Subject: Air compressor for small vehicle workshops

Hello,

We supply garages and body shops, and need a stationary workshop air compressor with its own air storage. Our customers run impact wrenches, sanders and one spray gun. They draw about 200 L/min on average, with bursts well above that. Please deliver at least 400 L/min of free air at 7 bar and store at least 160 L. Their air lines work at up to 10 bar.

Power comes from a 400 V three-phase socket, fused at 16 A. The fixed air line ends in a G1/2 male thread. We also want one regulated outlet with the usual DN 7.2 quick coupling.

It goes in through a workshop door and stands in a corner under a shelf. Keep it within 1,250 mm long, 850 mm wide and 1,100 mm high, and under 230 kg for our tail lift. The air is dusty. People work a few metres away all day, so it should run quietly; we have no decibel figure yet.

The storage will be examined under the rules for simple pressure vessels (EN 286-1). No finger may reach the moving drive, so openings in its guarding must be 12 mm or less.

We expect to sell 400 a year and aim for a works cost of about €1,600. Our own works will build it. We are fabricators and machinists of workshop equipment. Our largest machining lathe swings 300 mm, and we can't pay for large press tools.

Could you send us a proposal?

Regards,
Purchasing, workshop equipment

# The design

**How much air, and how much motor**

A single-stage piston pump at 7 bar delivers roughly 65% of what it sweeps, so 400 L/min asks for at least 615 L/min of displacement. I aim for about 700, which should deliver some 450. Ideal compression of that flow takes 3.5 × 100 kPa × 0.0075 m³/s × (8^0.286 − 1) = 2.1 kW. With losses, and 10 bar to reach, I choose a 4 kW motor. It draws about 8 A, well inside the 16 A fuses.

**A slow pump for people nearby**

Coupled straight to a 1,440 rpm motor, the pump would need only 0.48 L a turn, but its pistons would run at about 2.7 m/s. A belt reduction lets a larger pump turn slowly. Datum diameters of 140 and 354.5 mm give 569 rpm. With 78 mm stroke the mean piston speed is 1.5 m/s. The larger pump costs more iron, which the 230 kg limit allows.

**Two equal cylinders, one stage**

One cylinder of the same stroke would need a 141 mm bore and load its rod with 15.7 kN at 10 bar. Two 100 mm bores halve that. They sweep 1.225 L a turn, or 697 L/min. I set them at 90° on one crankpin, where rotating weights can balance most of the first-order shaking.

Two stages would run cooler, but need two sizes of cylinder and piston, and an intercooler. The cost aim decides for one stage, with every cylinder, piston, rod, valve and head used twice. The price is heat: ideal compression to 10 bar ends near 310 °C.

**Storage that is also the base**

One lying receiver of 160 L within the length limit would be about 440 mm across inside. It would lift pump and motor some 75 mm and leave only about 40 mm of height for mounts. Two receivers of 370 mm lie side by side in 760 mm, keep the machine low and spread its feet. They cost two more ends and a link pipe.

Each holds about 90 L. Between 10 and 8 bar the pair gives 360 L of free air, so the pump rests 1.8 minutes at 200 L/min. The wall is 3 mm S235; at the safety valve's 11 bar the hoop stress is 1.1 × 364 / (2 × 3) = 67 MPa.

**Carrying a shaking pump on pressure vessels**

Pump and motor sit side by side on a folded 4 mm deck, 940 × 300 mm. Under it a welded saddle spreads the load through six tabs, each 112 mm wide. The deck drops over the saddle with 1.5 mm of play, which eight M10 bolts draw shut. It can therefore be built up on the bench.

Held rigidly to the floor, the machine would rock at about 25 Hz by estimate. The third harmonic of the pump is 28 Hz, so the machine must stand on rubber mounts, through the holes in its eight feet.

**Crank, rods and pistons**

With 1 bar lost in the valves, a piston pushes with 1.1 MPa × 7,854 mm² = 8.6 kN; I design for 8.7. The ductile iron crankshaft runs in a 6306 and a 6208 ball bearing, one each side of the throw. Its 40 mm pin sees about 70 MPa in bending. Rods and pistons are cast aluminium. A bronze bush in each small end bears 8,700 / (20 × 25) = 17 MPa. Dippers on the rod caps throw oil, which saves a pump.

**Valves and hot air**

Spring-steel reeds open by themselves and need no drive. The delivery reed rolls onto a curved stop, so that it doesn't kink. At top centre the piston stays 1.6 mm below the valve plate and 1.1 mm below the suction reed. Heads and cylinders are finned grey iron. The gaskets at the valves are soft copper with a rubber coat.

A finned pipe brings the right head's air to the left head, and one PTFE hose takes both to the receiver. I estimate 190 °C at that hose, which is rated for 230 °C.

**Belts, flywheel and fingers**

At 10.6 m/s the belts pull 4,000 / 10.6 = 380 N, shared by two SPA sections. The motor slides 39 mm each way to fit and tension them. The 360 mm flywheel is also the large pulley; its slanted spokes blow air over the fins. It sits on a 1:10 taper.

A sheet guard would block that air, so the guard is welded 3 mm wire with slots of at most 8 mm, except round the two shafts. Two sliding plates close the motor shaft's window. Eight screwed clamps on the short sides and ten hook bolts on the long edges hold the guard's rear half.

**Processes for 400 a year**

The pump's main castings are sand cast: patterns are cheap at this volume, and the shapes get draft, even walls and stock on machined seats. The flywheel exceeds the 300 mm lathe, so its grooves and taper are milled and then ground. The receiver ends are spun, which needs a mandrel instead of a drawing die. Shells are cut, rolled and welded; deck, saddle and feet are cut and bent. Motor, bearings, rings, belts, hose, valves, gauges and pressure switch are bought.

**Order of assembly**

1. Weld sockets, ends, feet and saddle to the shells, test with water and coat.
2. Fit weights and bearings to the crankshaft, pass it into the case from behind, and close the carrier.
3. Pass each rod cap round the pin through its cylinder opening, screw the rod to it from above, then add piston, rings and cylinder.
4. Add valves, heads, filters and cooling pipe.
5. Bolt pump and motor to the deck, and the deck to the saddle.
6. Fit the guard's front half with its two shaft plates, then flywheel, pulley and belts. Tension the belts and set the plates, then fit hose, controls and drains. Close the guard last, and stick on the warning sign.

**Check against the email**

- Delivery, 400 L/min at 7 bar: to be tested; about 450 expected.
- Line pressure: met. The switch stops at 10 bar and the safety valve lifts at 11.
- Storage, 160 L: met, about 180 L.
- Supply: met, 4 kW on 400 V.
- Average draw of 200 L/min: to be tested. It means running about 45% of the time; I allow two thirds at most. At 10 bar the motor's effective torque is about 27.6 Nm by estimate, against 26.5 rated. Unbroken running there would overload it by 4%, so a smaller motor pulley, which lowers that torque, must be worked out.
- Size: met. Length is 1,110 mm over the link pipe, which stands out at one end. Width is 760 mm, or about 775 with the mains cable. Height is 982 mm, leaving 118 for mounts.
- Mass: met, 200 kg without mounts.
- Outlets: met, a G1/2 ball valve and a regulated DN 7.2 coupling.
- Dust: met, a paper filter on each intake.
- Spray gun: clean, dry air isn't shown. The model has no oil and water separator; one must be added, unless the buyer's air line has it, which is to be asked.
- Noise: to be tested.
- EN 286-1: to be examined. At a 16.5 bar water test the hoop stress is 100 MPa. The inspector must accept the certificate of the S235 plate. The fatigue of the saddle's tab welds under the shaking pump has yet to be calculated.
- Guard openings, 12 mm: met at the motor shaft, and at the pump's, where the bearing carrier's face covers the window 5.5 mm in front of the wires; missed by estimate at the rear half's upper corners when a hand pulls them, until each has a further hook; to be tested along the rest of its long edges. Left open, the window that lets the motor shaft slide would pass a ball of about 16 mm at the end of the travel, and the shaft and pulley hub lie behind it. Two sheet plates inside the wires close it to 6 mm on either side of the shaft, and the motor's face, 1.5 mm in front of the wires, covers what is left. An M6 bolt in a slot holds each plate, which must be reset whenever the belts are tightened.
- Lathe, 300 mm: met, the largest turned part is the 196 mm bearing carrier.
- Press tools: met, the ends are spun. Whether the works has a spinning lathe for 370 mm ends is to be asked.
- Works cost: not costed. One stage, shared castings, spun ends and bought controls serve it.

Some weak spots stay open. The hose starts at the hottest place. Its 190 °C must be measured in long running at 10 bar, in a room as hot as a workshop gets in summer; if it nears 230 °C, a finned pipe must go ahead of the hose. Protection from burns is missed: hands can touch the hose, its elbow and the check valve, and the quick coupling is close by. A perforated sheet must keep them off. Its shape round that corner, its fixings and the room that the hose needs to move have to be worked out. If the guard's rear half were clamped on its two short sides only, a hand could pull its long edges apart. Five hook bolts, welded to the front half's hoop, therefore hold each long edge. They are 6 mm thick, slim enough for the 8 mm slots, and tightened from behind, as the rear receiver lies close under the lower edge. They stand 164 mm apart. A pull of 300 N midway bends each 6 mm hoop by at most 300 × 164³ / (48 × 210,000 × 64) = 2.1 mm, which opens the 7 mm between the two hoops to about 11. Round each upper corner, some 220 mm of hoop lie free between the last hook and the first clamp, and the same sum gives 300 × 220³ / (48 × 210,000 × 64) = 5 mm. The ribs hold the front hoop there, so the gap opens to about 12, which is the limit. The hoop's twist round the bend comes on top, so a further hook near each upper corner is needed. A pull test, at these corners too, must show that no gap passes 12 mm or lets a finger reach the flywheel. The pressure switch restarts the motor by itself, so a printed sticker on the deck's front, below the motor, warns of it. It also warns of the hot heads and finned pipe, which hands can touch. A sticker doesn't keep them off: a wire guard that lets the cooling air through has to be designed. The weights balance seven eighths of what the throw, the big ends and one piston ask, and leave about 46 N turning with the crank. In the front left foot the drain tee leaves 7 mm above the sole, so that mount needs a thin nut and a stud cut flush with it, fitted before the tee. The mounts are still to be chosen: they must keep the machine's rocking well clear of the pump's 9.5 Hz and its harmonics, and the stiffness for that has to be worked out. The model still lacks them, with this nut and stud, and the sticker.

I haven't yet drawn the hose's shield in the model that follows. The shield, the heads' guard, the choice of mounts, the motor pulley, the separator, the tab welds, the guard's corner hooks and pull test, and the hose's temperature hold up its release.

design.py (build123d, millimetres) builds the pieces and their assembly, and ends with product, the parts list, where each made piece names the folder of its shop programs. Its other words: bodies: what moves as one, the first standing still; joins: how the copies of a body hold; joints: a tree, each at 0 in the pose drawn; holds_by: the pair that keeps a setting, or hand, or load; loops: pins that close a linkage; couples: gears, screws, belts and cables; cables: drawn only; order: each copy with the way it comes from, and how far; show: about six seconds of the product at work; limbs: a latch, tab or flap that bends as part of its piece; yearly: how many are made in a year; spec: the ratings, loads, sizes and flows of such a product. Part 1 of 3:

FILE: design.py
"""Twin-receiver air compressor: V-twin pump, 4 kW motor, two V-belts, 2 x 90 L, 10 bar."""
from functools import cache
from math import acos, asin, cos, degrees, hypot, radians, sin, sqrt, tan

from build123d import *


# Threads as (major diameter, pitch); G threads to ISO 228
G18, G14, G12, G34 = (9.728, 0.907), (13.157, 1.337), (20.955, 1.814), (26.441, 1.814)
M5, M6, M8, M10, M12, M26 = (5, 0.8), (6, 1), (8, 1.25), (10, 1.5), (12, 1.75), (26, 1.5)
SIDES = (-1, 1)
DRAFT, STOCK = 1.5, 2.5  # castings: degrees, and machining stock a side

# Receivers
RATED_BAR = 11  # the safety valve's setting
TANK_D, TANK_T, SHELL_L, TANK_Y, TANK_Z = 370, 3, 726, 195, 233
CROWN_R, KNUCKLE_R, END_STRAIGHT, JOGGLE_R, END_LAP = 260, 62, 1, 9, 14
END_DEPTH = 114  # from the inside of the crown to the shell
SOCKET_H, SOCKET_THREAD = 14, 13
LARGE_SOCKET, SMALL_SOCKET = (30, 25, G12, 19, 6), (22, 18, G14, 11.8, TANK_T)  # outside, hole in the wall, thread, tap drill, tail (flush, so that the drains run dry)
INLET_X, INLET_TILT, STAND_X, DRAIN_X = -300, 21, -133, (-325, -200)
PLATE_D, PLATE_T, PLATE_TILT = 68, 1.5, 23
LINK_D, LINK_T, LINK_R, LINK_LEG = 15, 1.5, 30, 45
SHEET, BEND_R = 4, 4  # feet, saddle and deck
FOOT_X, FOOT_W, FOOT_OUT, FOOT_SOLE, FOOT_KNEE = 270, 50, 175, 45, 40
FOOT_ANGLES, FOOT_TAB, FOOT_HOLE, FOOT_HOLE_Z = (52, 17), (17, 9), 13.5, 20

# Saddle and deck
DECK_L, DECK_W, DECK_H, DECK_Y, DECK_Z, DECK_CUT = 940, 300, 82, -10, 528, (50, 46)
SADDLE_L, SADDLE_GAP, SADDLE_DROP, TAB_X, TAB_W, TAB_L = 640, 10, 8, (-250, 0, 250), 112, 70
SADDLE_H = DECK_Z - SHEET - TANK_Z - TANK_D / 2
SADDLE_PLAY, SADDLE_EYE = 1.5, (6, -95, 49)  # play in the deck's channel; size, y and z of the hole in the end wall
DECK_BOLT_X, DECK_BOLT_DOWN, DECK_SLOT = (-298, -262, 262, 298), 43, (62, 12)
WELD_NUT_HOLE = 12.5  # for the collar of a DIN 929 M10 nut
BRACKET_BOLT_X, BRACKET_BOLT_DOWN = (400, 425), 33
BRACKET_T, BRACKET_R, BRACKET_Z, BRACKET_ARM, BRACKET_POST, BRACKET_TOP, GUARD_BOLT_Z = 6, 10, 476, 38, 36, 794, (532, 740)
STRIP_L, STRIP_W, STRIP_T, SLOT_TRAVEL = 170, 30, 10, 78  # the motor slides to fit and tension the belts, to ISO 155

# Pump
PUMP_X, CRANK_H, BANK, BANK_Y = -240, 140, 45, {-1: 6, 1: -20}
CRANK_Z = DECK_Z + CRANK_H
BORE, THROW, ROD_L = 100, 39, 170
CASE_W, CASE_LOW, CASE_SLOPE, CASE_WALL, CASE_FRONT, CASE_REAR, CASE_PART = 220, 128, 92, 8, -88, 70, -10
CASE_INNER_SLOPE, CASE_REAR_WALL, CASE_LEDGE, CASE_CORNERS, CASE_EDGE = 78, 15, 117, (32, 60, 26), 13  # corner radii: sump, shoulder, ridge
PUMP_FOOT_W, PUMP_FOOT_T, PUMP_FOOT_Y, PUMP_BOLT_X, PUMP_BOLT_Y = (80, 148), 24, (-82, 66), 130, (-66, 50)
PAD_H, PAD_W, PAD_BORE, PAD_BOLT, PAD_TAP, PAD_DEEP = 96, 124, 108, 51, 25, 21  # a ring spanner goes between bolt and barrel
COVER_D, COVER_T, COVER_BOSS, COVER_SPIGOT, COVER_PCD, COVER_Y, COVER_TAP = 100, 7, 58, 3, 84, -92, 17
GLASS_AT, OIL_DRAIN_AT, FILLER_Y, FILLER_Z, FILLER_SEAT = (-62, -85), (0, -108), -58, 115, 32
CARRIER_D, CARRIER_T, CARRIER_SPIGOT, CARRIER_PCD, CARRIER_END, CARRIER_MOUTH = 196, 12, 152, 174, 157, 94
OIL_WAY_D, OIL_WAY_R, OIL_FUNNEL, OIL_ROOM_Y = 10, (61, 47), 24, (140, 146)  # feed above and return below, to a room between bearing and seal
GASKET, CYLINDER_GASKET, HEAD_GASKET = 0.5, 0.6, 1
FRONT_BEARING, REAR_BEARING, REAR_Y, END_FLOAT = (30, 72, 19), (40, 80, 18), 118, 0.5  # 6306 and 6208 on k5 seats; the outer rings slide in H7 bores, between cover and carrier
COVER_BORE, FRONT_Y = FRONT_BEARING[1], COVER_Y - GASKET + COVER_SPIGOT + END_FLOAT
SEAL, SEAL_Y = (35, 52, 7), 149  # DIN 3760
CRANKPIN_D, CRANKPIN_Y, CRANKPIN_FILLET, COLLAR_D, COLLAR_T = 40, (-33, 19), 2, 50, 1.5
WEB_T, WEB_R, WEB_TAP, SHOULDER_D, JOURNAL_FILLET, WEB_FILLET = 25, 27, 19, (38, 47), 1, 3
WEIGHT_R, WEIGHT_SCREW_X, WEIGHT_GRIP = 74, 15, 24  # the two weights balance seven eighths of the throw, both big ends and one piston
TAPER, TAPER_Y, HUB_Y, HUB_L, DRAW_UP, SHAFT_TAP = 1 / 10, 166, 176, 48, 3, 27  # the flywheel's seat
KEY, KEY_FLOOR = (8, 7, 32), 11.5  # DIN 6885, parallel to the axis
SHAFT_END = HUB_Y + HUB_L - DRAW_UP
WASHER_D, WASHER_T = 50, 8
ROD_W, BIG_END, SMALL_END, SHANK_T, SHANK_W = 25, 54, 38, 14, (30, 24)
ROD_FOOT_W, ROD_FOOT_H, CAP_H, ROD_SCREW_Y, ROD_DOWEL_Z, ROD_NOTCH = 64, 20, 15, 26, 7.5, 10
DIPPER_ROOT, DIPPER_L, DIPPER_ANGLE = (-22, -8), 40, 225
DOWEL_D, DOWEL_L, DOWEL_TIGHT, DOWEL_CLEAR = 4, 16, 3.98, 4.5  # ISO 2338 m6
PIN_D, PIN_BORE, PIN_L, BUSH_D, PIN_OIL_D = 20, 12, 80, 23, 4
PISTON_TOP, PISTON_SKIRT, CROWN_T, PISTON_ROOM, PISTON_BOSS = 42, 36, 10, 82, (30, 34)
SKIRT_D, LAND_D = (99.8, 99.7), 99.5  # the piston runs hotter toward its crown, and grows more
BOWL_D, BOWL_H, BOWL_R = 80, 3.5, 3  # with the bowl the dead space is 5% of the stroke, which suits the 4 kW motor
RING_ROOT, RING_W, RINGS, OIL_RETURN_D = 91, 3, (33, 26, 19), 2.5  # underside of each ring, above the pin; the lowest scrapes the oil
BARREL_D, BARREL_TOP, FLANGE_T, TOP_D, TOP_T, SPIGOT_L = 114, 252, 12, 150, 16, 4
FIN_D, FIN_FIRST, FIN_PITCH, FIN_TIP, FIN_ROOT = (130, 142, 146, 146, 146, 146), 146, 15.5, 3.6, 7
HEAD_PCD, REED_T, VALVE_PLATE_T = 124, 0.5, 7.8
VALVE_Y, SUCTION_PORT, DELIVERY_PORT, PORT_X, REED_SCREW_X = 19, (32, 13), (24, 14), 14, (-27, -17)
REED_ROOT, REED_TIP, REED_W, STOP_T, STOP_BEND_X, STOP_R, STOP_ANGLE = -33, 31, 20, 3, -8, 180, 12.5
SUCTION_X, TONGUE_W, TONGUE_R, NOTCH_W, NOTCH_H = (-60, -40, 34, 51), 10, 4, 16, 3.5  # heel, root, shoulder and tip; the tip is caught in a notch of the cylinder's rim
VALVE_PINS = [(-54, s * 5 - VALVE_Y) for s in SIDES]  # they hold the suction reed, and let plate, gaskets and head go on one way only
HEAD_D, HEAD_FLANGE, HEAD_BODY, HEAD_H, CHAMBER_D, CHAMBER_H, DIVIDER = 148, 10, 104, 47, 88, 40, 8
HEAD_SEAT, PORT_H, PORT_BOSS, PORT_Y, PORT_TAP, HEAD_FINS = 22, 25, 42, 75, 18, (-17, 17, 163, 197)
PLATE_H = BARREL_TOP + CYLINDER_GASKET
HEAD_AT = PLATE_H + VALVE_PLATE_T + HEAD_GASKET

# Intake filters and cooling pipe
CAN_D, CAN_H, CAN_T, CAN_AT, CAN_HOLE, LID_SKIRT, LID_DOME = 150, 46, 1, 15, 32, 10, (72, 8)
LID_AT, ELEMENT_SQUEEZE = 73, 0.7  # on each 2.5 foam end of the element
SNORKEL_D, SNORKEL_L, SNORKEL_AT, ELEMENT_D = 24, 58, 22, (116, 76)
COLLAR_TUBE = (78, 1.5, 15)  # outside, wall and length of the collar that centres the element, whose foam end grips it
SPIGOT_AF, SPIGOT_BORE, SPIGOT_TOP, SPIGOT_TAP, SPIGOT_WINDOW = 36, 19, LID_AT, 13, (16, 34)
BANJO_D, BANJO_L, BANJO_PORT, BANJO_ROOM, BANJO_BORE, RING_T = 48, 50, 30, 34, 27, 2  # the bore leaves play for the welded pipe
PIPE_D, PIPE_T, PIPE_RISE, PIPE_R, PIPE_START = 18, 1.5, 25, 325, 16
PIPE_FIN_D, PIPE_FIN_T, PIPE_FIN_PITCH, PIPE_FINS = 34, 1, 6, 57

# Drive: narrow belts SPA to ISO 4184, grooves to ISO 4183
WHEEL_D, RIM_W, RIM_IN, HUB_D, SPOKES, SPOKE_W, SPOKE_T = 360, 46, 276, 70, 6, (34, 72), 11
PULLEY_D, PULLEY_W, PULLEY_HUB, PULLEY_Y = 145.5, 36, 56, 174  # datum diameter 140; behind the motor
BELT_W, BELT_H, GROOVE_H, GROOVE_ANGLE, BELT_Y = 12.9, 10, 13.8, 38, (201.5, 216.5)
RIM_Y = sum(BELT_Y) / 2
MOTOR_X, MOTOR_Y, MOTOR_H, MOTOR_FEET, MOTOR_C, MOTOR_FOOT_T = 300, 162, 112, (190, 140), 70, 14  # IEC 112M
MOTOR_D, MOTOR_L, MOTOR_SHAFT, COWL_L = 220, 332, (28, 60), 108
MOTOR_Z = DECK_Z + MOTOR_H

# Guard
GUARD_X, GUARD_Z, GUARD_Y, RIM_WIRE_Y, LID_Y = (-470, 510), (438, 978), 164, 247, 260
WIRE, RAIL, HOOP, WIRE_R, HOOP_R, UPRIGHTS = 3, 3, 6, 4.5, 9, 88  # slots of 8 at most, 20 from the drive, to ISO 13857
RAIL_Z = (490, 552, 614, 696, 758, 820, 882, 944)  # the two shafts pass between the third and the fourth
BANDS, BAND_PITCH, MESH_MARGIN, CORNER_X = 7, 11, 11.5, 5
CLIP_Z, CLIP_OUT, CLIP_IN = (477, 602, 780, 908), 6, 9.8
BAND_Y = [GUARD_Y + 7.5 + k * BAND_PITCH for k in range(BANDS)]
GUARD_BOLT_Y = BAND_Y[1] + BAND_PITCH / 2
PUMP_WINDOW, MOTOR_WINDOW = 52, 32 + SLOT_TRAVEL  # round the shafts
SHAFT_PLATE, PLATE_SLOT = (20, 125, 42, 1.5), (125, 24, 6.6)  # start from the shaft's axis, length, height, thickness; the slot's middle, length and width. It is longer than the mesh's pitch, so that a bolt always finds a gap
EDGE_HOOK = (13, 36, 9, 10)  # leg, shank, bend radius, and distance from the shank to the hoops
GUARD_L, GUARD_H = GUARD_X[1] - GUARD_X[0], GUARD_Z[1] - GUARD_Z[0]
GUARD_MID = (sum(GUARD_X) / 2, sum(GUARD_Z) / 2)
SET_DOWN = 0.05
CROSS, HOOK = ((WIRE + d) / 2 - SET_DOWN for d in (RAIL, HOOP))  # from the axis of a thin wire to that of the rail or hoop which it crosses
HOOK_TAIL = 4  # the ends of the thin wires are turned over the hoops and rails, so that none sticks out
GUARD_DEPTH = RIM_WIRE_Y + HOOK - GUARD_Y

# Air line and controls
TEE_Z, SWITCH_Z, REGULATOR_X, DRAIN_Z, HOSE_D = 477, 545, -197, 21, 24
UP, DOWN = (Align.CENTER, Align.CENTER, Align.MIN), (Align.CENTER, Align.CENTER, Align.MAX)
X, Y, Z = Vector(1, 0, 0), Vector(0, 1, 0), Vector(0, 0, 1)


def at(origin, z=Z, x=None):
    return Plane(origin=origin, x_dir=x, z_dir=z).location


def polar(r, angle):
    return r * cos(radians(angle)), r * sin(radians(angle))


def bar(d, a, b):
    """A round bar from a to b; a number stands for a height on the z axis."""
    a, b = (Z * p if isinstance(p, (int, float)) else Vector(p) for p in (a, b))
    return Solid.make_cylinder(d / 2, (b - a).length, Plane(origin=a, z_dir=b - a))


def hexagon(af, z0, z1):
    with BuildPart() as part:
        with BuildSketch(Plane.XY.offset(z0)):
            RegularPolygon(af / 2, 6, major_radius=False)
        extrude(amount=z1 - z0)
    return part.part


def turned(profile):
    """Corners (r, z); a third number is the corner's radius."""
    with BuildPart() as part:
        with BuildSketch(Plane.XZ) as section:
            Polygon(*[p[:2] for p in profile], align=None)
            for r, z, radius in (p for p in profile if len(p) > 2):
                fillet(section.vertices().sort_by_distance((r, z, 0))[0], radius)
        revolve(axis=Axis.Z)
    return part.part


@cache
def ring(inner, outer, height, z=0):
    return turned([(inner / 2, z), (outer / 2, z), (outer / 2, z + height), (inner / 2, z + height)])


def flat(sketch, thickness):
    with BuildPart() as part:
        add(sketch)
        extrude(amount=thickness)
    return part.part


def drafted(sketch, low, high, plane=Plane.XY):
    """A sketch on the parting, drawn out to both sides with draft."""
    with BuildPart() as part:
        for amount in (low, high):
            extrude(plane * sketch, amount=amount, dir=plane.z_dir, taper=DRAFT)
    return part.part


def lying(low, high, reach=90):
    """A slab between two heights, for a casting that is drawn along x: both faces have draft."""
    fall = reach * tan(radians(DRAFT))
    with BuildPart() as slab:
        with BuildSketch(Plane.XZ):
            Polygon((0, low), (reach, low + fall), (reach, high - fall), (0, high), (-reach, high - fall), (-reach, low + fall), align=None)
        extrude(amount=reach, both=True)
    return slab.part


def spun(mandrel, thickness):
    with BuildPart() as part:
        with BuildSketch(Plane.XZ):
            with BuildLine():
                add(mandrel)
                offset(amount=thickness, side=Side.RIGHT)
            make_face()
        revolve(axis=Axis.Z)
    return part.part


def bent(points, radius):
    with BuildLine() as path:
        FilletPolyline(*points, radius=radius)
    return path.wire()


def swept(path, d, wall=0):
    with BuildPart() as part:
        with BuildSketch(Plane(origin=path @ 0, z_dir=path % 0)):
            Circle(d / 2)
            if wall:
                Circle(d / 2 - wall, mode=Mode.SUBTRACT)
        sweep(path=path)
    return part.part


def fitting(body, passages=()):
    """The outside of a bought part, less its threads and passages."""
    with BuildPart() as part:
        for solid in body:
            add(solid)
        for solid in passages:
            add(solid, mode=Mode.SUBTRACT)
    return part.part


# ---------------------------------------------------------------- receivers
def shell_ports(front):
    """(x, direction, socket) of each port in a shell."""
    ports = [(DRAIN_X[not front], -Z, SMALL_SOCKET)]
    return ports + front * [(STAND_X, Z, SMALL_SOCKET), (INLET_X, Vector(0, *polar(1, 90 + INLET_TILT)), LARGE_SOCKET)]


def make_shell(front):
    with BuildPart() as shell:
        with BuildSketch(Plane.YZ):
            Circle(TANK_D / 2)
            Circle(TANK_D / 2 - TANK_T, mode=Mode.SUBTRACT)
        extrude(amount=SHELL_L / 2, both=True)
        for x, way, socket in shell_ports(front):
            add(bar(socket[1], X * x, X * x + way * TANK_D), mode=Mode.SUBTRACT)
    return shell.part


def end_mandrel():
    r, hole = TANK_D / 2 - TANK_T, LARGE_SOCKET[1] / 2
    crown, start = degrees(asin((r - KNUCKLE_R) / (CROWN_R - KNUCKLE_R))), degrees(asin(hole / CROWN_R))
    joggle = degrees(acos(1 - (TANK_T + 0.2) / 2 / JOGGLE_R))
    with BuildLine() as line:
        edge = CenterArc((0, CROWN_R), CROWN_R, start - 90, crown - start)
        edge = JernArc(edge @ 1, edge % 1, KNUCKLE_R, 90 - crown)
        edge = Line(edge @ 1, edge @ 1 + Y * END_STRAIGHT)
        for turn in (joggle, -joggle):
            edge = JernArc(edge @ 1, edge % 1, JOGGLE_R, turn)
        Line(edge @ 1, ((edge @ 1).X, END_DEPTH + END_LAP))
    return line.wire()


def make_dished_end():
    with BuildPart() as end:
        add(spun(end_mandrel(), TANK_T))
        Cylinder(LARGE_SOCKET[1] / 2 + 0.15, 4 * TANK_T, mode=Mode.SUBTRACT)
    return end.part


def socket_profile(socket):
    r, tail = socket[0] / 2, socket[1] / 2 - 0.1
    return [(tail, -socket[4]), (tail, 0), (r, 0), (r, SOCKET_H - 1), (r - 1, SOCKET_H)]


def make_socket(socket):
    with BuildPart() as part:
        add(turned([(0, -socket[4]), *socket_profile(socket), (0, SOCKET_H)]))
        with Locations((0, 0, SOCKET_H)):
            CounterBoreHole(socket[3] / 2, socket[2][0] / 2, SOCKET_THREAD)
    return part.part


def plate_mandrel():
    r = CROWN_R + TANK_T
    with BuildLine() as line:
        CenterArc((0, r), r, -90, degrees(asin(PLATE_D / 2 / r)))
    return line.wire()


def make_data_plate():
    return spun(plate_mandrel(), PLATE_T)


def foot_line():
    """The middle of the strap, as (outward, up) from the receiver's axis; a tab at each end lies on the shell."""
    def on_shell(angle, along):
        return tuple(Vector(polar(TANK_D / 2 + SHEET / 2, angle - 90)) + Vector(polar(along, angle)))[:2]
    (outer, inner), (heel, toe), floor = FOOT_ANGLES, FOOT_TAB, SHEET / 2 - TANK_Z
    return [on_shell(inner, -toe), on_shell(inner, heel), (FOOT_OUT - FOOT_SOLE, floor), (FOOT_OUT, floor),
            (FOOT_OUT, FOOT_KNEE - TANK_Z), on_shell(outer, -heel), on_shell(outer, toe)]


FOOT_HOLES = [(Vector(FOOT_OUT + SHEET / 2, FOOT_HOLE_Z - TANK_Z, 0), -X), (Vector(FOOT_OUT - FOOT_SOLE / 2, -TANK_Z, 0), Y)]


def make_foot():
    with BuildPart() as foot:
        with BuildSketch():
            trace(bent(foot_line(), BEND_R + SHEET / 2), SHEET)
        extrude(amount=FOOT_W / 2, both=True)
        for point, way in FOOT_HOLES:
            add(bar(FOOT_HOLE, point - way, point + way * (SHEET + 1)), mode=Mode.SUBTRACT)
    return foot.part


LINK_LINE = [(0, -TANK_Y, 0), (LINK_LEG + LINK_R, -TANK_Y, 0), (LINK_LEG + LINK_R, TANK_Y, 0), (0, TANK_Y, 0)]


def make_link_pipe():
    return swept(bent(LINK_LINE, LINK_R), LINK_D, LINK_T)


# ---------------------------------------------------------------- saddle, deck and brackets
SADDLE_W = DECK_W - 2 * SHEET - SADDLE_PLAY
SADDLE_HOLE_Z = SADDLE_H + SHEET - DECK_BOLT_DOWN


def angle_section(points, thickness=SHEET, radius=BEND_R):
    with BuildSketch() as section:
        trace(bent(points, radius + thickness / 2), thickness)
    return section.sketch


def make_saddle_half():
    """One long wall with its welding tabs and one end wall; two make the frame. z = 0 is the top of the receivers."""
    wall, end = (SHEET - SADDLE_W) / 2, (SADDLE_L - SHEET) / 2
    with BuildPart() as saddle:
        with BuildSketch(Plane.XY.offset(SADDLE_GAP)):
            add(angle_section([(-SADDLE_L / 2, wall), (end, wall), (end, SADDLE_W / 2 - SHEET)]))
        extrude(amount=SADDLE_H - SADDLE_GAP - SADDLE_DROP)
        with Locations((end, 0, SADDLE_H)):  # the deck bears here
            Box(SHEET, SADDLE_W - 8 * SHEET, SADDLE_DROP, align=DOWN)
        with BuildSketch(*[Plane.YZ.offset(x) for x in TAB_X]):
            add(angle_section([(wall, SADDLE_GAP), (wall, SHEET / 2), (wall - TAB_L, SHEET / 2)]))
        extrude(amount=TAB_W / 2, both=True)
        for x in DECK_BOLT_X:
            add(bar(WELD_NUT_HOLE, (x, wall - SHEET, SADDLE_HOLE_Z), (x, wall + SHEET, SADDLE_HOLE_Z)), mode=Mode.SUBTRACT)
        add(bar(SADDLE_EYE[0], (end - SHEET, *SADDLE_EYE[1:]), (end + SHEET, *SADDLE_EYE[1:])), mode=Mode.SUBTRACT)
    return saddle.part


PUMP_BOLTS = [(PUMP_X + s * PUMP_BOLT_X, y) for s in SIDES for y in PUMP_BOLT_Y]
MOTOR_BOLTS = [(MOTOR_X + s * MOTOR_FEET[0] / 2, MOTOR_Y - MOTOR_C - k * MOTOR_FEET[1]) for s in SIDES for k in (0, 1)]
BRACKET_BOLTS = [s * x for s in SIDES for x in BRACKET_BOLT_X]

def make_deck():
    side, half = (DECK_W - SHEET) / 2, DECK_L / 2
    with BuildPart() as deck:
        with BuildSketch(Plane.YZ):
            add(angle_section([(-side, -DECK_H), (-side, -SHEET / 2), (side, -SHEET / 2), (side, -DECK_H)]))
        extrude(amount=half, both=True)
        with BuildSketch(Plane.XZ):
            for s in SIDES:
                Polygon((s * half, -DECK_H), (s * half, DECK_CUT[1] - DECK_H), (s * (half - DECK_CUT[0]), -DECK_H), align=None)
                with Locations((s * sum(DECK_BOLT_X[2:]) / 2, -DECK_BOLT_DOWN)):
                    SlotOverall(*DECK_SLOT)
        extrude(amount=DECK_W, both=True, mode=Mode.SUBTRACT)
        with BuildSketch(Plane.XZ):
            with Locations([(x, -BRACKET_BOLT_DOWN) for x in BRACKET_BOLTS]):
                Circle(4.5)
        extrude(amount=-DECK_W, mode=Mode.SUBTRACT)
        with BuildSketch(Plane.XY.shift_origin((0, -DECK_Y, 0))):
            with Locations(PUMP_BOLTS):
                Circle(WELD_NUT_HOLE / 2)
            with Locations(MOTOR_BOLTS):
                SlotCenterToCenter(SLOT_TRAVEL, 11)
        extrude(amount=-SHEET, mode=Mode.SUBTRACT)
    return deck.part


@cache
def make_nut_strip():
    with BuildPart() as strip:
        with BuildSketch():
            RectangleRounded(STRIP_W, STRIP_L, 4)
        extrude(amount=-STRIP_T)
        with GridLocations(0, MOTOR_FEET[1], 1, 2):
            Hole(M10[0] / 2)
    return strip.part


def bracket_reach(side):
    """From the middle of the deck to the inside of the upright, which lies on the guard's side wires."""
    return abs(GUARD_X[side > 0]) + CROSS + WIRE / 2


BRACKET_BACK = DECK_Y + DECK_W / 2
BRACKET_START = BRACKET_BOLT_X[0] - 16

def make_guard_bracket(side):
    x, y = side * (bracket_reach(side) + BRACKET_T / 2), BRACKET_BACK + BRACKET_T / 2
    with BuildPart() as bracket:
        with BuildSketch():
            add(angle_section([(side * BRACKET_START, y), (x, y), (x, GUARD_BOLT_Y + BRACKET_POST / 2)], BRACKET_T, BRACKET_R))
        extrude(amount=BRACKET_ARM)
        with Locations((x, GUARD_BOLT_Y, 0)):
            Box(BRACKET_T, BRACKET_POST, BRACKET_TOP - BRACKET_Z, align=UP)
        for z in GUARD_BOLT_Z:
            add(bar(6.6, (x - BRACKET_T, GUARD_BOLT_Y, z - BRACKET_Z), (x + BRACKET_T, GUARD_BOLT_Y, z - BRACKET_Z)), mode=Mode.SUBTRACT)
        for hole in BRACKET_BOLT_X:
            point = Vector(side * hole, y, DECK_Z - BRACKET_BOLT_DOWN - BRACKET_Z)
            add(bar(9, point - Y * BRACKET_T, point + Y * BRACKET_T), mode=Mode.SUBTRACT)
    return bracket.part


# ---------------------------------------------------------------- crankcase
def bank(side):
    """A cylinder's frame in the crankcase: z along its bore, from the crank's axis."""
    return Pos(0, BANK_Y[side], 0) * Rot(0, side * BANK, 0)


def gable(width, low, slope, wall=0):
    apex = slope / cos(radians(BANK))
    with BuildSketch() as outline:
        Polygon((-width / 2, -low), (width / 2, -low), (width / 2, apex - width / 2), (0, apex), (-width / 2, apex - width / 2), align=None)
        for height, radius in zip((-low, apex - width / 2, apex), CASE_CORNERS):
            fillet(outline.vertices().filter_by_position(Axis.Y, height - 0.1, height + 0.1), radius - wall)
    return outline.sketch


PARTING, FRONT_HUB_Y = Plane.XZ.offset(-CASE_PART), FRONT_Y + FRONT_BEARING[2] + 3


@cache
def crankcase_outside():
    with BuildPart() as case:
        add(drafted(gable(CASE_W, CASE_LOW, CASE_SLOPE), CASE_PART - CASE_REAR - STOCK, CASE_PART - CASE_FRONT, PARTING))
        fillet(case.faces().sort_by(Axis.Y)[0].edges(), CASE_EDGE)
        for s in SIDES:
            with BuildSketch(mode=Mode.PRIVATE) as pad:
                with Locations(Rot(0, 0, -s * BANK) * Pos(0, PAD_H + STOCK + 1.5)):
                    Rectangle(PAD_W + 3, 26, align=(Align.CENTER, Align.MAX))
            add(drafted(pad.sketch, CASE_PART - BANK_Y[s] - PAD_W / 2, CASE_PART - BANK_Y[s] + PAD_W / 2, PARTING))
            with BuildSketch(mode=Mode.PRIVATE) as foot:
                with Locations((s * sum(PUMP_FOOT_W) / 2, PUMP_FOOT_T / 2 - CRANK_H)):
                    RectangleRounded(PUMP_FOOT_W[1] - PUMP_FOOT_W[0], PUMP_FOOT_T + 2 * STOCK + 2, 4)
            add(drafted(foot.sketch, CASE_PART - PUMP_FOOT_Y[1], CASE_PART - PUMP_FOOT_Y[0], PARTING))
        with BuildSketch(Plane.XZ.offset(-CASE_FRONT - 10)):  # bosses for cover, sight glass and drain plug
            Circle(COVER_D / 2 + 2)
            with Locations(GLASS_AT):
                Circle(23)
            with Locations(OIL_DRAIN_AT):
                Circle(13)
        extrude(amount=CASE_FRONT + 10 - COVER_Y + STOCK, taper=3)
    return case.part


@cache
def crankcase_room():
    with BuildPart() as room:
        with BuildSketch(Plane.XZ.offset(CASE_REAR_WALL - CASE_REAR)):
            add(gable(CASE_W - 2 * CASE_WALL - 2, CASE_LOW - CASE_WALL - 1, CASE_INNER_SLOPE, CASE_WALL))
        extrude(amount=CASE_REAR - CASE_REAR_WALL - CASE_FRONT - CASE_WALL - 2)
        fillet(room.faces().filter_by(Plane.XZ).edges(), 5)
        with BuildSketch(Plane.XZ.offset(-FRONT_HUB_Y)):  # hub for the front bearing
            Circle(COVER_D / 2)
        extrude(amount=FRONT_HUB_Y - CASE_FRONT, taper=-10, mode=Mode.SUBTRACT)
        add(bar(COVER_BORE - 2 * STOCK, (0, 0, 0), (0, COVER_Y - STOCK, 0)))
        add(bar(CARRIER_SPIGOT - 2 * STOCK, (0, 0, 0), (0, CASE_REAR + STOCK, 0)))
    return room.part


COVER_SCREWS = [polar(COVER_PCD / 2, a) for a in range(45, 360, 90)]
CARRIER_BOLTS = [polar(CARRIER_PCD / 2, a) for a in range(0, 360, 90)]
PAD_BOLTS = [(i * PAD_BOLT, j * PAD_BOLT) for i in SIDES for j in SIDES]


def make_crankcase():
    with BuildPart() as case:
        add(crankcase_outside())
        add(crankcase_room(), mode=Mode.SUBTRACT)
        with Locations((0, 0, -CRANK_H)):  # machined faces
            Box(400, 400, 20, align=DOWN, mode=Mode.SUBTRACT)
        with Locations([(s * (CASE_LEDGE + 25), 0, PUMP_FOOT_T - CRANK_H) for s in SIDES]):
            Box(50, 400, 8, align=UP, mode=Mode.SUBTRACT)
        with Locations((0, COVER_Y - 10, 0), (0, CASE_REAR + 10, 0)):
            Box(400, 20, 400, mode=Mode.SUBTRACT)
        add(bar(COVER_BORE, (0, COVER_Y, 0), (0, CASE_PART, 0)), mode=Mode.SUBTRACT)
        add(bar(CARRIER_SPIGOT, (0, CASE_PART, 0), (0, CASE_REAR, 0)), mode=Mode.SUBTRACT)
        for s in SIDES:
            with Locations(bank(s) * Pos(0, 0, PAD_H)):
                Box(200, 300, 20, align=UP, mode=Mode.SUBTRACT)
                Hole(PAD_BORE / 2, PAD_DEEP)
                with Locations(PAD_BOLTS):
                    Hole(M10[0] / 2, PAD_TAP)
        with Locations(Plane.XZ.offset(-COVER_Y)):
            with Locations(COVER_SCREWS):
                CounterBoreHole(2.5, M6[0] / 2, COVER_TAP, COVER_TAP + 3)
            with Locations(GLASS_AT):
                Hole(G34[0] / 2, 20)
            with Locations(OIL_DRAIN_AT):
                Hole(G14[0] / 2, 20)
        with Locations([at((x, CASE_REAR, z), Y) for x, z in CARRIER_BOLTS]):
            Hole(M10[0] / 2, 22)
        with Locations((0, FILLER_Y, FILLER_Z)):
            Cylinder(FILLER_SEAT / 2, 20, align=UP, mode=Mode.SUBTRACT)
            Hole(G14[0] / 2, 24)
        with Locations([(x - PUMP_X, y, -CRANK_H) for x, y in PUMP_BOLTS]):
            Hole(5.5, PUMP_FOOT_T + 1)
    return case.part


COVER_PROFILE = [(0, 0), (COVER_BORE / 2 - 6, 0), (COVER_BORE / 2 - 5, -COVER_SPIGOT),  # the spigot meets the bearing's outer ring only
                 (COVER_BORE / 2 - 0.6, -COVER_SPIGOT), (COVER_BORE / 2 - 0.1, 0.5 - COVER_SPIGOT), (COVER_BORE / 2 - 0.1, 0), (COVER_D / 2, 0),
                 (COVER_D / 2, COVER_T - 1.5), (COVER_D / 2 - 1.5, COVER_T), (COVER_BOSS / 2 + 1, COVER_T), (COVER_BOSS / 2, COVER_T + 1.5), (0, COVER_T + 1.5)]


def make_front_cover():
    with BuildPart() as cover:
        add(turned(COVER_PROFILE))
        with Locations(COVER_SCREWS):
            Hole(3.3)
    return cover.part


CARRIER_FACE, HUB_R, NOSE_R = CASE_REAR + GASKET, 68, 57
CARRIER_IN, REAR_SEAT, REAR_END = CARRIER_FACE - 8, REAR_BEARING[1] / 2, REAR_Y + REAR_BEARING[2]
BEARING_BORE = [(CARRIER_MOUTH / 2, CARRIER_IN), (REAR_SEAT + 1, REAR_Y - 4), (REAR_SEAT, REAR_Y - 1), (REAR_SEAT, REAR_END), (REAR_SEAT - 4, REAR_END), (REAR_SEAT - 4, OIL_ROOM_Y[1])]
SEAL_BORE = [(SEAL[1] / 2 + 0.4, CARRIER_END), (SEAL[1] / 2, CARRIER_END - 1), (SEAL[1] / 2, SEAL_Y), (SEAL[1] / 2 - 3, SEAL_Y), (SEAL[1] / 2 - 3, OIL_ROOM_Y[1])]
OIL_ROOM_R = OIL_WAY_R[1] + 2
OIL_WAYS = [(Vector(0, s * OIL_WAY_R[0], CARRIER_IN - 2.5), Vector(0, s * OIL_WAY_R[1], sum(OIL_ROOM_Y) / 2)) for s in SIDES]


def carrier_casting():
    flange, rim, spigot = CARRIER_FACE + CARRIER_T + STOCK, CARRIER_D / 2 + STOCK, CARRIER_SPIGOT / 2 + STOCK
    return [(0, CARRIER_IN - STOCK), (spigot, CARRIER_IN - STOCK), (spigot + 0.5, CARRIER_FACE - STOCK), (rim, CARRIER_FACE - STOCK), (rim + 0.6, flange),
            (HUB_R + 2, flange), (HUB_R - 1, flange + 6), (NOSE_R, CARRIER_END + STOCK), (0, CARRIER_END + STOCK)]


def make_bearing_carrier():
    """z is the crank's axis, at the pump's y, and y is up. Splash reaches the bearing through the open mouth; what runs down the wall is led behind it, and drains back below."""
    back, spigot = CARRIER_FACE + CARRIER_T, CARRIER_SPIGOT / 2 - 0.03
    with BuildPart() as carrier:
        add(turned(carrier_casting()))
        add(turned([(spigot - 1, CARRIER_IN), (spigot, CARRIER_IN + 1), (spigot, CARRIER_FACE), (CARRIER_D / 2, CARRIER_FACE), (CARRIER_D / 2, back),
                    (HUB_R + 5, back), (HUB_R + 5, CARRIER_END), *SEAL_BORE, *BEARING_BORE[::-1]]), mode=Mode.INTERSECT)
        add(bar(2 * OIL_ROOM_R, *OIL_ROOM_Y), mode=Mode.SUBTRACT)
        for mouth, end in OIL_WAYS:
            r, length = OIL_WAY_D / 2, (end - mouth).length
            with Locations(at(mouth, end - mouth)):
                add(turned([(0, 0), (OIL_FUNNEL / 2, 0), (r, OIL_FUNNEL / 2 - r), (r, length), (0, length + 0.6 * r)]), mode=Mode.SUBTRACT)
        with Locations([(x, y, back) for x, y in CARRIER_BOLTS]):
            Hole(5.5, CARRIER_T + 1)
    return carrier.part


# ---------------------------------------------------------------- crank, rods and pistons
def taper_r(y):
    return (SEAL[0] - TAPER * (y - TAPER_Y)) / 2 - 0.01


WEB_Y = (CRANKPIN_Y[0] - COLLAR_T - WEB_T, CRANKPIN_Y[1] + COLLAR_T)  # the front face of each web
WEB_BACK, FRONT_END, KEY_Y = WEB_Y[1] + WEB_T, FRONT_Y + FRONT_BEARING[2], (HUB_Y + SHAFT_END) / 2
FRONT_JOURNAL, REAR_JOURNAL, CRANKPIN_R = FRONT_BEARING[0] / 2 + 0.005, REAR_BEARING[0] / 2 + 0.005, CRANKPIN_D / 2 - 0.03
FRONT_PROFILE = [(FRONT_JOURNAL - 0.5, FRONT_Y), (FRONT_JOURNAL, FRONT_Y + 1.5), (FRONT_JOURNAL, FRONT_END, JOURNAL_FILLET), (SHOULDER_D[0] / 2, FRONT_END),
                 (SHOULDER_D[0] / 2, WEB_Y[0], WEB_FILLET), (WEB_R - 0.2, WEB_Y[0])]
REAR_PROFILE = [(taper_r(SHAFT_END) - 1, SHAFT_END), (taper_r(SHAFT_END - 1), SHAFT_END - 1), (taper_r(TAPER_Y), TAPER_Y), (taper_r(TAPER_Y), REAR_END + 8),  # the seal's track is under the bearing's bore
                (REAR_JOURNAL, REAR_END), (REAR_JOURNAL, REAR_Y, JOURNAL_FILLET), (SHOULDER_D[1] / 2, REAR_Y), (SHOULDER_D[1] / 2, WEB_BACK, WEB_FILLET), (WEB_R - 0.2, WEB_BACK)]
CRANKPIN_PROFILE = [(COLLAR_D / 2, CRANKPIN_Y[0]), *[(CRANKPIN_R, y, CRANKPIN_FILLET) for y in CRANKPIN_Y], (COLLAR_D / 2, CRANKPIN_Y[1])]
WEIGHT_SCREWS = [Vector(s * WEIGHT_SCREW_X, -WEB_R, y + WEB_T / 2) for y in WEB_Y for s in SIDES]


def web_outline():
    """As cast, with stock and draft on the heel that takes the weight."""
    heel = -WEB_R - STOCK
    with BuildSketch() as web:
        Polygon((-WEB_R, heel + 0.7), (0, heel), (WEB_R, heel + 0.7), (WEB_R, THROW), (-WEB_R, THROW), align=None)
        fillet(web.vertices().group_by(Axis.Y)[1], 5)
        with Locations((0, THROW)):
            Circle(WEB_R)
    return web.sketch


def make_crankshaft():
    with BuildPart() as crank:
        with BuildSketch(*[Plane.XY.offset(y) for y in WEB_Y]):
            add(web_outline())
            with Locations((0, -WEB_R)):
                Rectangle(4 * WEB_R, WEB_R, align=(Align.CENTER, Align.MAX), mode=Mode.SUBTRACT)
        extrude(amount=WEB_T)
        add(turned([(0, FRONT_Y), *FRONT_PROFILE, (0, WEB_Y[0] + 1)]))
        add(turned([(0, SHAFT_END), *REAR_PROFILE, (0, WEB_BACK - 1)]))
        with Locations((0, THROW)):
            add(turned([(0, WEB_Y[0] + WEB_T), (COLLAR_D / 2, WEB_Y[0] + WEB_T), *CRANKPIN_PROFILE, (COLLAR_D / 2, WEB_Y[1]), (0, WEB_Y[1])]))
        with Locations([at(p, -Y) for p in WEIGHT_SCREWS]):
            CounterBoreHole(3.4, M8[0] / 2, WEB_TAP, WEB_TAP + 4)
        with Locations((0, 0, SHAFT_END)):
            CounterBoreHole(5.1, M12[0] / 2, SHAFT_TAP, SHAFT_TAP + 5)
        with BuildSketch(Plane.XZ.offset(KEY_FLOOR)):
            with Locations((0, KEY_Y)):
                SlotOverall(KEY[2], KEY[0], rotation=90)
        extrude(amount=KEY[1], mode=Mode.SUBTRACT)
    return crank.part


def weight_outline(stock=0):
    with BuildSketch() as weight:
        Circle(WEIGHT_R)
        Rectangle(2 * WEIGHT_R, WEIGHT_R, align=(Align.CENTER, Align.MIN), mode=Mode.SUBTRACT)
        Rectangle(2 * WEB_R + 3, 2 * (WEB_R - stock), mode=Mode.SUBTRACT)
        fillet(weight.vertices().group_by(Axis.Y)[-1], 2)
    return weight.sketch


@cache
def make_counterweight():
    with BuildPart() as weight:
        add(weight_outline())
        extrude(amount=WEB_T)
        with Locations([at((s * WEIGHT_SCREW_X, -WEIGHT_R, WEB_T / 2), -Y) for s in SIDES]):
            CounterBoreHole(4.5, 7.5, WEIGHT_R - WEB_R - WEIGHT_GRIP)
    return weight.part


def make_end_washer():
    return ring(13, WASHER_D, WASHER_T)


EYE = ROD_W / 2 + 1.5  # half the width of the eyes as cast
ROD_SCREWS, ROD_DOWELS = ([Vector(0, s * ROD_SCREW_Y, z) for s in SIDES] for z in (0, ROD_DOWEL_Z))
NOTCH_AT = Vector(ROD_FOOT_H + ROD_NOTCH / 2, ROD_SCREW_Y - ROD_NOTCH / 2 - 0.2)
OIL_HOLE = NOTCH_AT.normalized()


def half_eye(low, high):
    """Half of the big end as cast, with its screw bosses between two places along the rod."""
    side = 1 if high > -low else -1
    with BuildSketch() as eye:
        Circle(BIG_END / 2)
        with Locations((-side * BIG_END / 2, 0)):
            Rectangle(BIG_END, BIG_END, mode=Mode.SUBTRACT)
        with Locations(((low + high) / 2, 0)):
            RectangleRounded(high - low, ROD_FOOT_W, 1.5)
    return drafted(eye.sketch, -EYE, EYE)


def big_end_bore():
    """The chamfer clears the crankpin's fillet."""
    r, top = CRANKPIN_D / 2, ROD_W / 2
    return turned([(0, -top), (r, -top), (r, top - CRANKPIN_FILLET), (r + CRANKPIN_FILLET, top), (0, top)])


@cache
def rod_casting():
    with BuildPart() as rod:
        with BuildSketch(mode=Mode.PRIVATE) as shank:
            Polygon((0, -SHANK_W[0] / 2), (ROD_L, -SHANK_W[1] / 2), (ROD_L, SHANK_W[1] / 2), (0, SHANK_W[0] / 2), align=None)
        add(drafted(shank.sketch, -SHANK_T / 2, SHANK_T / 2))
        add(half_eye(-2, ROD_FOOT_H + 1.5))
        add(drafted(Face(Wire.make_circle(SMALL_END / 2)).moved(Pos(ROD_L, 0)), -EYE, EYE))
        for s in SIDES:  # I section
            with BuildSketch(Plane(origin=(0, 0, s * SHANK_T / 2), x_dir=X, z_dir=-s * Z)):
                with Locations((ROD_L / 2 + 5, 0)):
                    SlotOverall(ROD_L - 66, 14)
            extrude(amount=3.5, taper=25, mode=Mode.SUBTRACT)
    return rod.part


def make_connecting_rod():
    with BuildPart() as rod:
        add(rod_casting())
        Box(2 * ROD_L, ROD_L, ROD_W, align=(Align.MIN, Align.CENTER, Align.CENTER), mode=Mode.INTERSECT)
        add(big_end_bore(), mode=Mode.SUBTRACT)
        with Locations((ROD_L, 0)):
            Hole(BUSH_D / 2)
        with BuildSketch():  # seats of the screws
            for s in SIDES:
                SlotCenterPoint((NOTCH_AT.X, s * ROD_FOOT_W / 2), (NOTCH_AT.X, s * NOTCH_AT.Y), ROD_NOTCH)
        extrude(amount=ROD_W, both=True, mode=Mode.SUBTRACT)
        with Locations([at(p, -X) for p in ROD_SCREWS]):
            Hole(3.3, ROD_FOOT_H + 1)
        with Locations([at(p, -X) for p in ROD_DOWELS]):
            CounterBoreHole(1.9, DOWEL_TIGHT / 2, DOWEL_L / 2 + 1, DOWEL_L / 2 + 2)
        add(bar(3, (0, 0, 0), NOTCH_AT), mode=Mode.SUBTRACT)
        add(bar(PIN_OIL_D, X * ROD_L, X * (ROD_L + SMALL_END)), mode=Mode.SUBTRACT)  # oil from under the crown reaches the pin
    return rod.part


@cache
def cap_casting():
    root, way = Vector(DIPPER_ROOT), Vector(polar(1, DIPPER_ANGLE))
    with BuildPart() as cap:
        add(half_eye(-CAP_H, 2))
        with BuildSketch(mode=Mode.PRIVATE) as dipper:
            SlotCenterPoint(root + way * DIPPER_L / 2, root + way * DIPPER_L, 7)
        add(drafted(dipper.sketch, -3, 3))
    return cap.part


def make_rod_cap():
    """It is bored with its rod and stays with it; the dowels take it one way round only."""
    with BuildPart() as cap:
        add(cap_casting())
        Box(ROD_L, ROD_L, ROD_W, align=(Align.MAX, Align.CENTER, Align.CENTER), mode=Mode.INTERSECT)
        add(big_end_bore(), mode=Mode.SUBTRACT)
        with Locations([at(p, X) for p in ROD_SCREWS]):
            Hole(M6[0] / 2, CAP_H + 1)
        with Locations([at(p, X) for p in ROD_DOWELS]):
            CounterBoreHole(1.9, DOWEL_D / 2 + 0.01, DOWEL_L / 2 + 1, DOWEL_L / 2 + 2)
    return cap.part


@cache
def piston_room():
    """The hollow under the crown, between the two pin bosses. z = 0 is the pin's axis."""
    gap, width = PISTON_BOSS
    with BuildPart() as room:
        with BuildSketch(Plane.XY.offset(-width / 2)):
            Circle(PISTON_ROOM / 2)
        extrude(amount=width / 2 - PISTON_SKIRT - 5, taper=-2)
        with BuildSketch(Plane.XY.offset(-width / 2)) as between:
            Circle(PISTON_ROOM / 2)
            with GridLocations(0, gap + PISTON_ROOM, 1, 2):
                Rectangle(width, PISTON_ROOM, mode=Mode.SUBTRACT)
            fillet(between.vertices().filter_by(lambda v: abs(v.Y) > 1), 4)
        extrude(amount=width / 2 + PISTON_TOP - CROWN_T, taper=1.5)
        fillet(room.faces().sort_by(Axis.Z)[-1].edges(), 2)
    return room.part


OIL_RETURN_Z, OIL_RETURNS = RINGS[-1] + RING_W / 2, [Vector(polar(1, a)) for a in (-20, 20, 160, 200)]

SKIRT_PROFILE = [(SKIRT_D[0] / 2 - 0.8, -PISTON_SKIRT), (SKIRT_D[0] / 2, 0.8 - PISTON_SKIRT), (SKIRT_D[1] / 2, OIL_RETURN_Z)]
LAND_PROFILE = [(LAND_D / 2 - 0.8, PISTON_TOP), (LAND_D / 2, PISTON_TOP - 0.8), (LAND_D / 2, OIL_RETURN_Z)]


def make_piston():
    with BuildPart() as piston:
        add(turned([(0, -PISTON_SKIRT), *SKIRT_PROFILE, *LAND_PROFILE[::-1], (BOWL_D / 2, PISTON_TOP), (BOWL_D / 2, PISTON_TOP - BOWL_H, BOWL_R), (0, PISTON_TOP - BOWL_H)]))
        for way in OIL_RETURNS:
            add(bar(OIL_RETURN_D, Z * OIL_RETURN_Z, Z * OIL_RETURN_Z + way * BORE), mode=Mode.SUBTRACT)
        for z in RINGS:
            add(ring(RING_ROOT, BORE + 2, RING_W + 0.06, z - 0.03), mode=Mode.SUBTRACT)
        add(piston_room(), mode=Mode.SUBTRACT)
        with Locations(Plane.XZ):
            Cylinder(PIN_D / 2, BORE + 2, mode=Mode.SUBTRACT)
            with Locations([(0, 0, s * (PIN_L / 2 + 0.75)) for s in SIDES]):
                Cylinder(10.5, 1.1, mode=Mode.SUBTRACT)  # for DIN 472 20 x 1 circlips
    return piston.part


def make_piston_pin():
    with BuildPart() as pin:
        Cylinder(PIN_D / 2 - 0.015, PIN_L)
        chamfer(pin.edges().filter_by(GeomType.CIRCLE), 0.5)
        Hole(PIN_BORE / 2)
    return pin.part


# ---------------------------------------------------------------- cylinders, valves and heads
BARREL_FOOT = PAD_H + GASKET
NECK_R = BARREL_D / 2 + 1.5
HEAD_SCREWS = [polar(HEAD_PCD / 2, a) for a in range(45, 360, 90)]
TIP_AT = (SUCTION_X[3] - TONGUE_W / 2, -VALVE_Y)


def base_outline():
    with BuildSketch() as base:
        RectangleRounded(PAD_W, PAD_W, PAD_W / 2 - PAD_BOLT)
    return base.sketch

@cache
def cylinder_casting():
    """Its flange stands corner to corner on x and y; z is measured from the crank's axis."""
    r, low, high, under = BARREL_D / 2, BARREL_FOOT - STOCK, BARREL_FOOT + FLANGE_T + STOCK, BARREL_TOP - TOP_T
    profile = [(0, low - 10), (r, low - 10)]
    for k, d in enumerate(FIN_D):
        z = FIN_FIRST + k * FIN_PITCH
        profile += [(r, z - FIN_ROOT / 2 - 1), (r + 1.5, z - FIN_ROOT / 2), (d / 2 - 1, z - FIN_TIP / 2), (d / 2, z), (d / 2 - 1, z + FIN_TIP / 2), (r + 1.5, z + FIN_ROOT / 2), (r, z + FIN_ROOT / 2 + 1)]
    profile += [(r, under - 2), (r + 1.5, under - 1), (TOP_D / 2, under + 1.5), (TOP_D / 2, BARREL_TOP + 8), (0, BARREL_TOP + 8)]
    with BuildPart() as barrel:
        with BuildSketch(Plane.XY.offset(low - 5)):
            add(base_outline(), rotation=45)
        extrude(amount=high - low + 10)
        add(lying(low - 1.5, high + 1.5), mode=Mode.INTERSECT)
        add(turned(profile))
        add(lying(low - SPIGOT_L - 1, BARREL_TOP + STOCK + 1.5), mode=Mode.INTERSECT)
    return barrel.part


def square(points):
    """Holes of the pad or head, in the cylinder's own frame."""
    return [tuple(Vector(p).rotate(Axis.Z, 45))[:2] for p in points]


def make_cylinder():
    foot, spigot = BARREL_FOOT - SPIGOT_L, PAD_BORE / 2 - 0.05
    with BuildPart() as barrel:
        add(cylinder_casting())
        add(turned([(BORE / 2 + 1, foot), (spigot, foot), (spigot, BARREL_FOOT), (PAD_W, BARREL_FOOT), (PAD_W, BARREL_TOP), (BORE / 2, BARREL_TOP), (BORE / 2, foot + 3)]), mode=Mode.INTERSECT)
        add(ring(2 * NECK_R, 2 * PAD_W, 4, BARREL_FOOT + FLANGE_T), mode=Mode.SUBTRACT)
        with Locations([(x, y, BARREL_FOOT) for x, y in square(PAD_BOLTS)]):
            Hole(5.5, FLANGE_T + 1)
        with Locations([(x, y, BARREL_TOP) for x, y in square(HEAD_SCREWS)]):
            Hole(M10[0] / 2, TOP_T + 2)
        with Locations([(x, y, BARREL_TOP) for x, y in square(VALVE_PINS)]):
            Hole(DOWEL_CLEAR / 2, 5)
        with BuildSketch(Plane.XY.offset(BARREL_TOP)):  # the suction reed's lift stop
            SlotCenterPoint(*square([(SUCTION_X[2], -VALVE_Y), TIP_AT]), NOTCH_W)
        extrude(amount=-NOTCH_H, mode=Mode.SUBTRACT)
    return barrel.part


def flange_face(d, bore, holes, hole=11):
    with BuildSketch() as face:
        add(base_outline()) if d is None else Circle(d / 2)
        if bore:
            Circle(bore / 2, mode=Mode.SUBTRACT)
        with Locations(holes):
            Circle(hole / 2, mode=Mode.SUBTRACT)
    return face.sketch


def chamber_outline():
    with BuildSketch() as chambers:
        Circle(CHAMBER_D / 2)
        Rectangle(CHAMBER_D + 2, DIVIDER, mode=Mode.SUBTRACT)
        fillet(chambers.vertices().filter_by(lambda v: abs(abs(v.Y) - DIVIDER / 2) < 0.01), 5)
    return chambers.sketch


@cache
def make_base_gasket():
    return flat(flange_face(None, PAD_BORE + 0.5, PAD_BOLTS), GASKET)


@cache
def make_cylinder_gasket():
    """It is thicker than the suction reed, which lies free in its cut-out."""
    with BuildSketch() as face:
        add(flange_face(TOP_D, BORE + 1, HEAD_SCREWS))
        with Locations((SUCTION_X[0] - 1, -VALVE_Y)):
            RectangleRounded(BORE / 2, REED_W + 2, 5, align=(Align.MIN, Align.CENTER), mode=Mode.SUBTRACT)
        SlotCenterPoint((SUCTION_X[2], -VALVE_Y), TIP_AT, NOTCH_W, mode=Mode.SUBTRACT)
    return flat(face.sketch, CYLINDER_GASKET)


def make_cover_gasket():
    return flat(flange_face(COVER_D, COVER_BORE + 0.5, COVER_SCREWS, 6.6), GASKET)


def make_carrier_gasket():
    return flat(flange_face(CARRIER_D, CARRIER_SPIGOT + 0.5, CARRIER_BOLTS), GASKET)


@cache
def make_head_gasket():
    with BuildSketch() as face:
        add(flange_face(HEAD_D, 0, HEAD_SCREWS))
        add(chamber_outline(), mode=Mode.SUBTRACT)
        with Locations(VALVE_PINS):
            Circle(DOWEL_CLEAR / 2, mode=Mode.SUBTRACT)
    return flat(face.sketch, HEAD_GASKET)


@cache
def make_valve_plate():
    with BuildSketch() as face:
        add(flange_face(TOP_D, 0, HEAD_SCREWS))
        for side, port in ((-1, SUCTION_PORT), (1, DELIVERY_PORT)):
            with Locations((PORT_X, side * VALVE_Y)):
                SlotOverall(*port, mode=Mode.SUBTRACT)
        with Locations([(x, VALVE_Y) for x in REED_SCREW_X]):
            Circle(M5[0] / 2, mode=Mode.SUBTRACT)
        with Locations(VALVE_PINS):
            Circle(DOWEL_TIGHT / 2, mode=Mode.SUBTRACT)
    return flat(face.sketch, VALVE_PLATE_T)


@cache
def make_suction_reed():
    """A strip under the valve plate; its heel hangs on the two pins, over the cylinder's rim."""
    heel, _, shoulder, _ = SUCTION_X
    with BuildSketch() as face:
        with Locations(((heel + shoulder) / 2, -VALVE_Y)):
            RectangleRounded(shoulder - heel, REED_W, 4)
        SlotCenterPoint((shoulder, -VALVE_Y), TIP_AT, TONGUE_W)
        offset(amount=TONGUE_R)  # out and back, which rounds the tongue's root
        offset(amount=-TONGUE_R)
        with Locations(VALVE_PINS):
            Circle(DOWEL_CLEAR / 2, mode=Mode.SUBTRACT)
    return flat(face.sketch, REED_T)


def reed_outline():
    with BuildSketch() as face:
        with Locations(((REED_ROOT + REED_TIP) / 2 - 1, 0)):
            RectangleRounded(REED_TIP - REED_ROOT + 2, REED_W, 8)
        with Locations([(x, 0) for x in REED_SCREW_X]):
            Circle(2.65, mode=Mode.SUBTRACT)
    return face.sketch


@cache
def make_delivery_reed():
    return flat(reed_outline(), REED_T)


@cache
def make_lift_stop():
    """The delivery reed rolls onto its curved underside, and so bends evenly along its length."""
    with BuildPart() as stop:
        with BuildSketch(Plane.XZ):
            with BuildLine():
                heel = Line((REED_ROOT - 2, STOP_T / 2), (STOP_BEND_X, STOP_T / 2))
                JernArc(heel @ 1, heel % 1, STOP_R - STOP_T / 2, STOP_ANGLE)
            trace(line_width=STOP_T)
        extrude(amount=REED_W / 2, both=True)
        fillet(stop.edges().filter_by(lambda e: abs(e.length - STOP_T) < 0.01 and abs(e.center().X - STOP_BEND_X) > 10), 8)
        with Locations([(x, 0) for x in REED_SCREW_X]):
            Hole(2.65)
    return stop.part
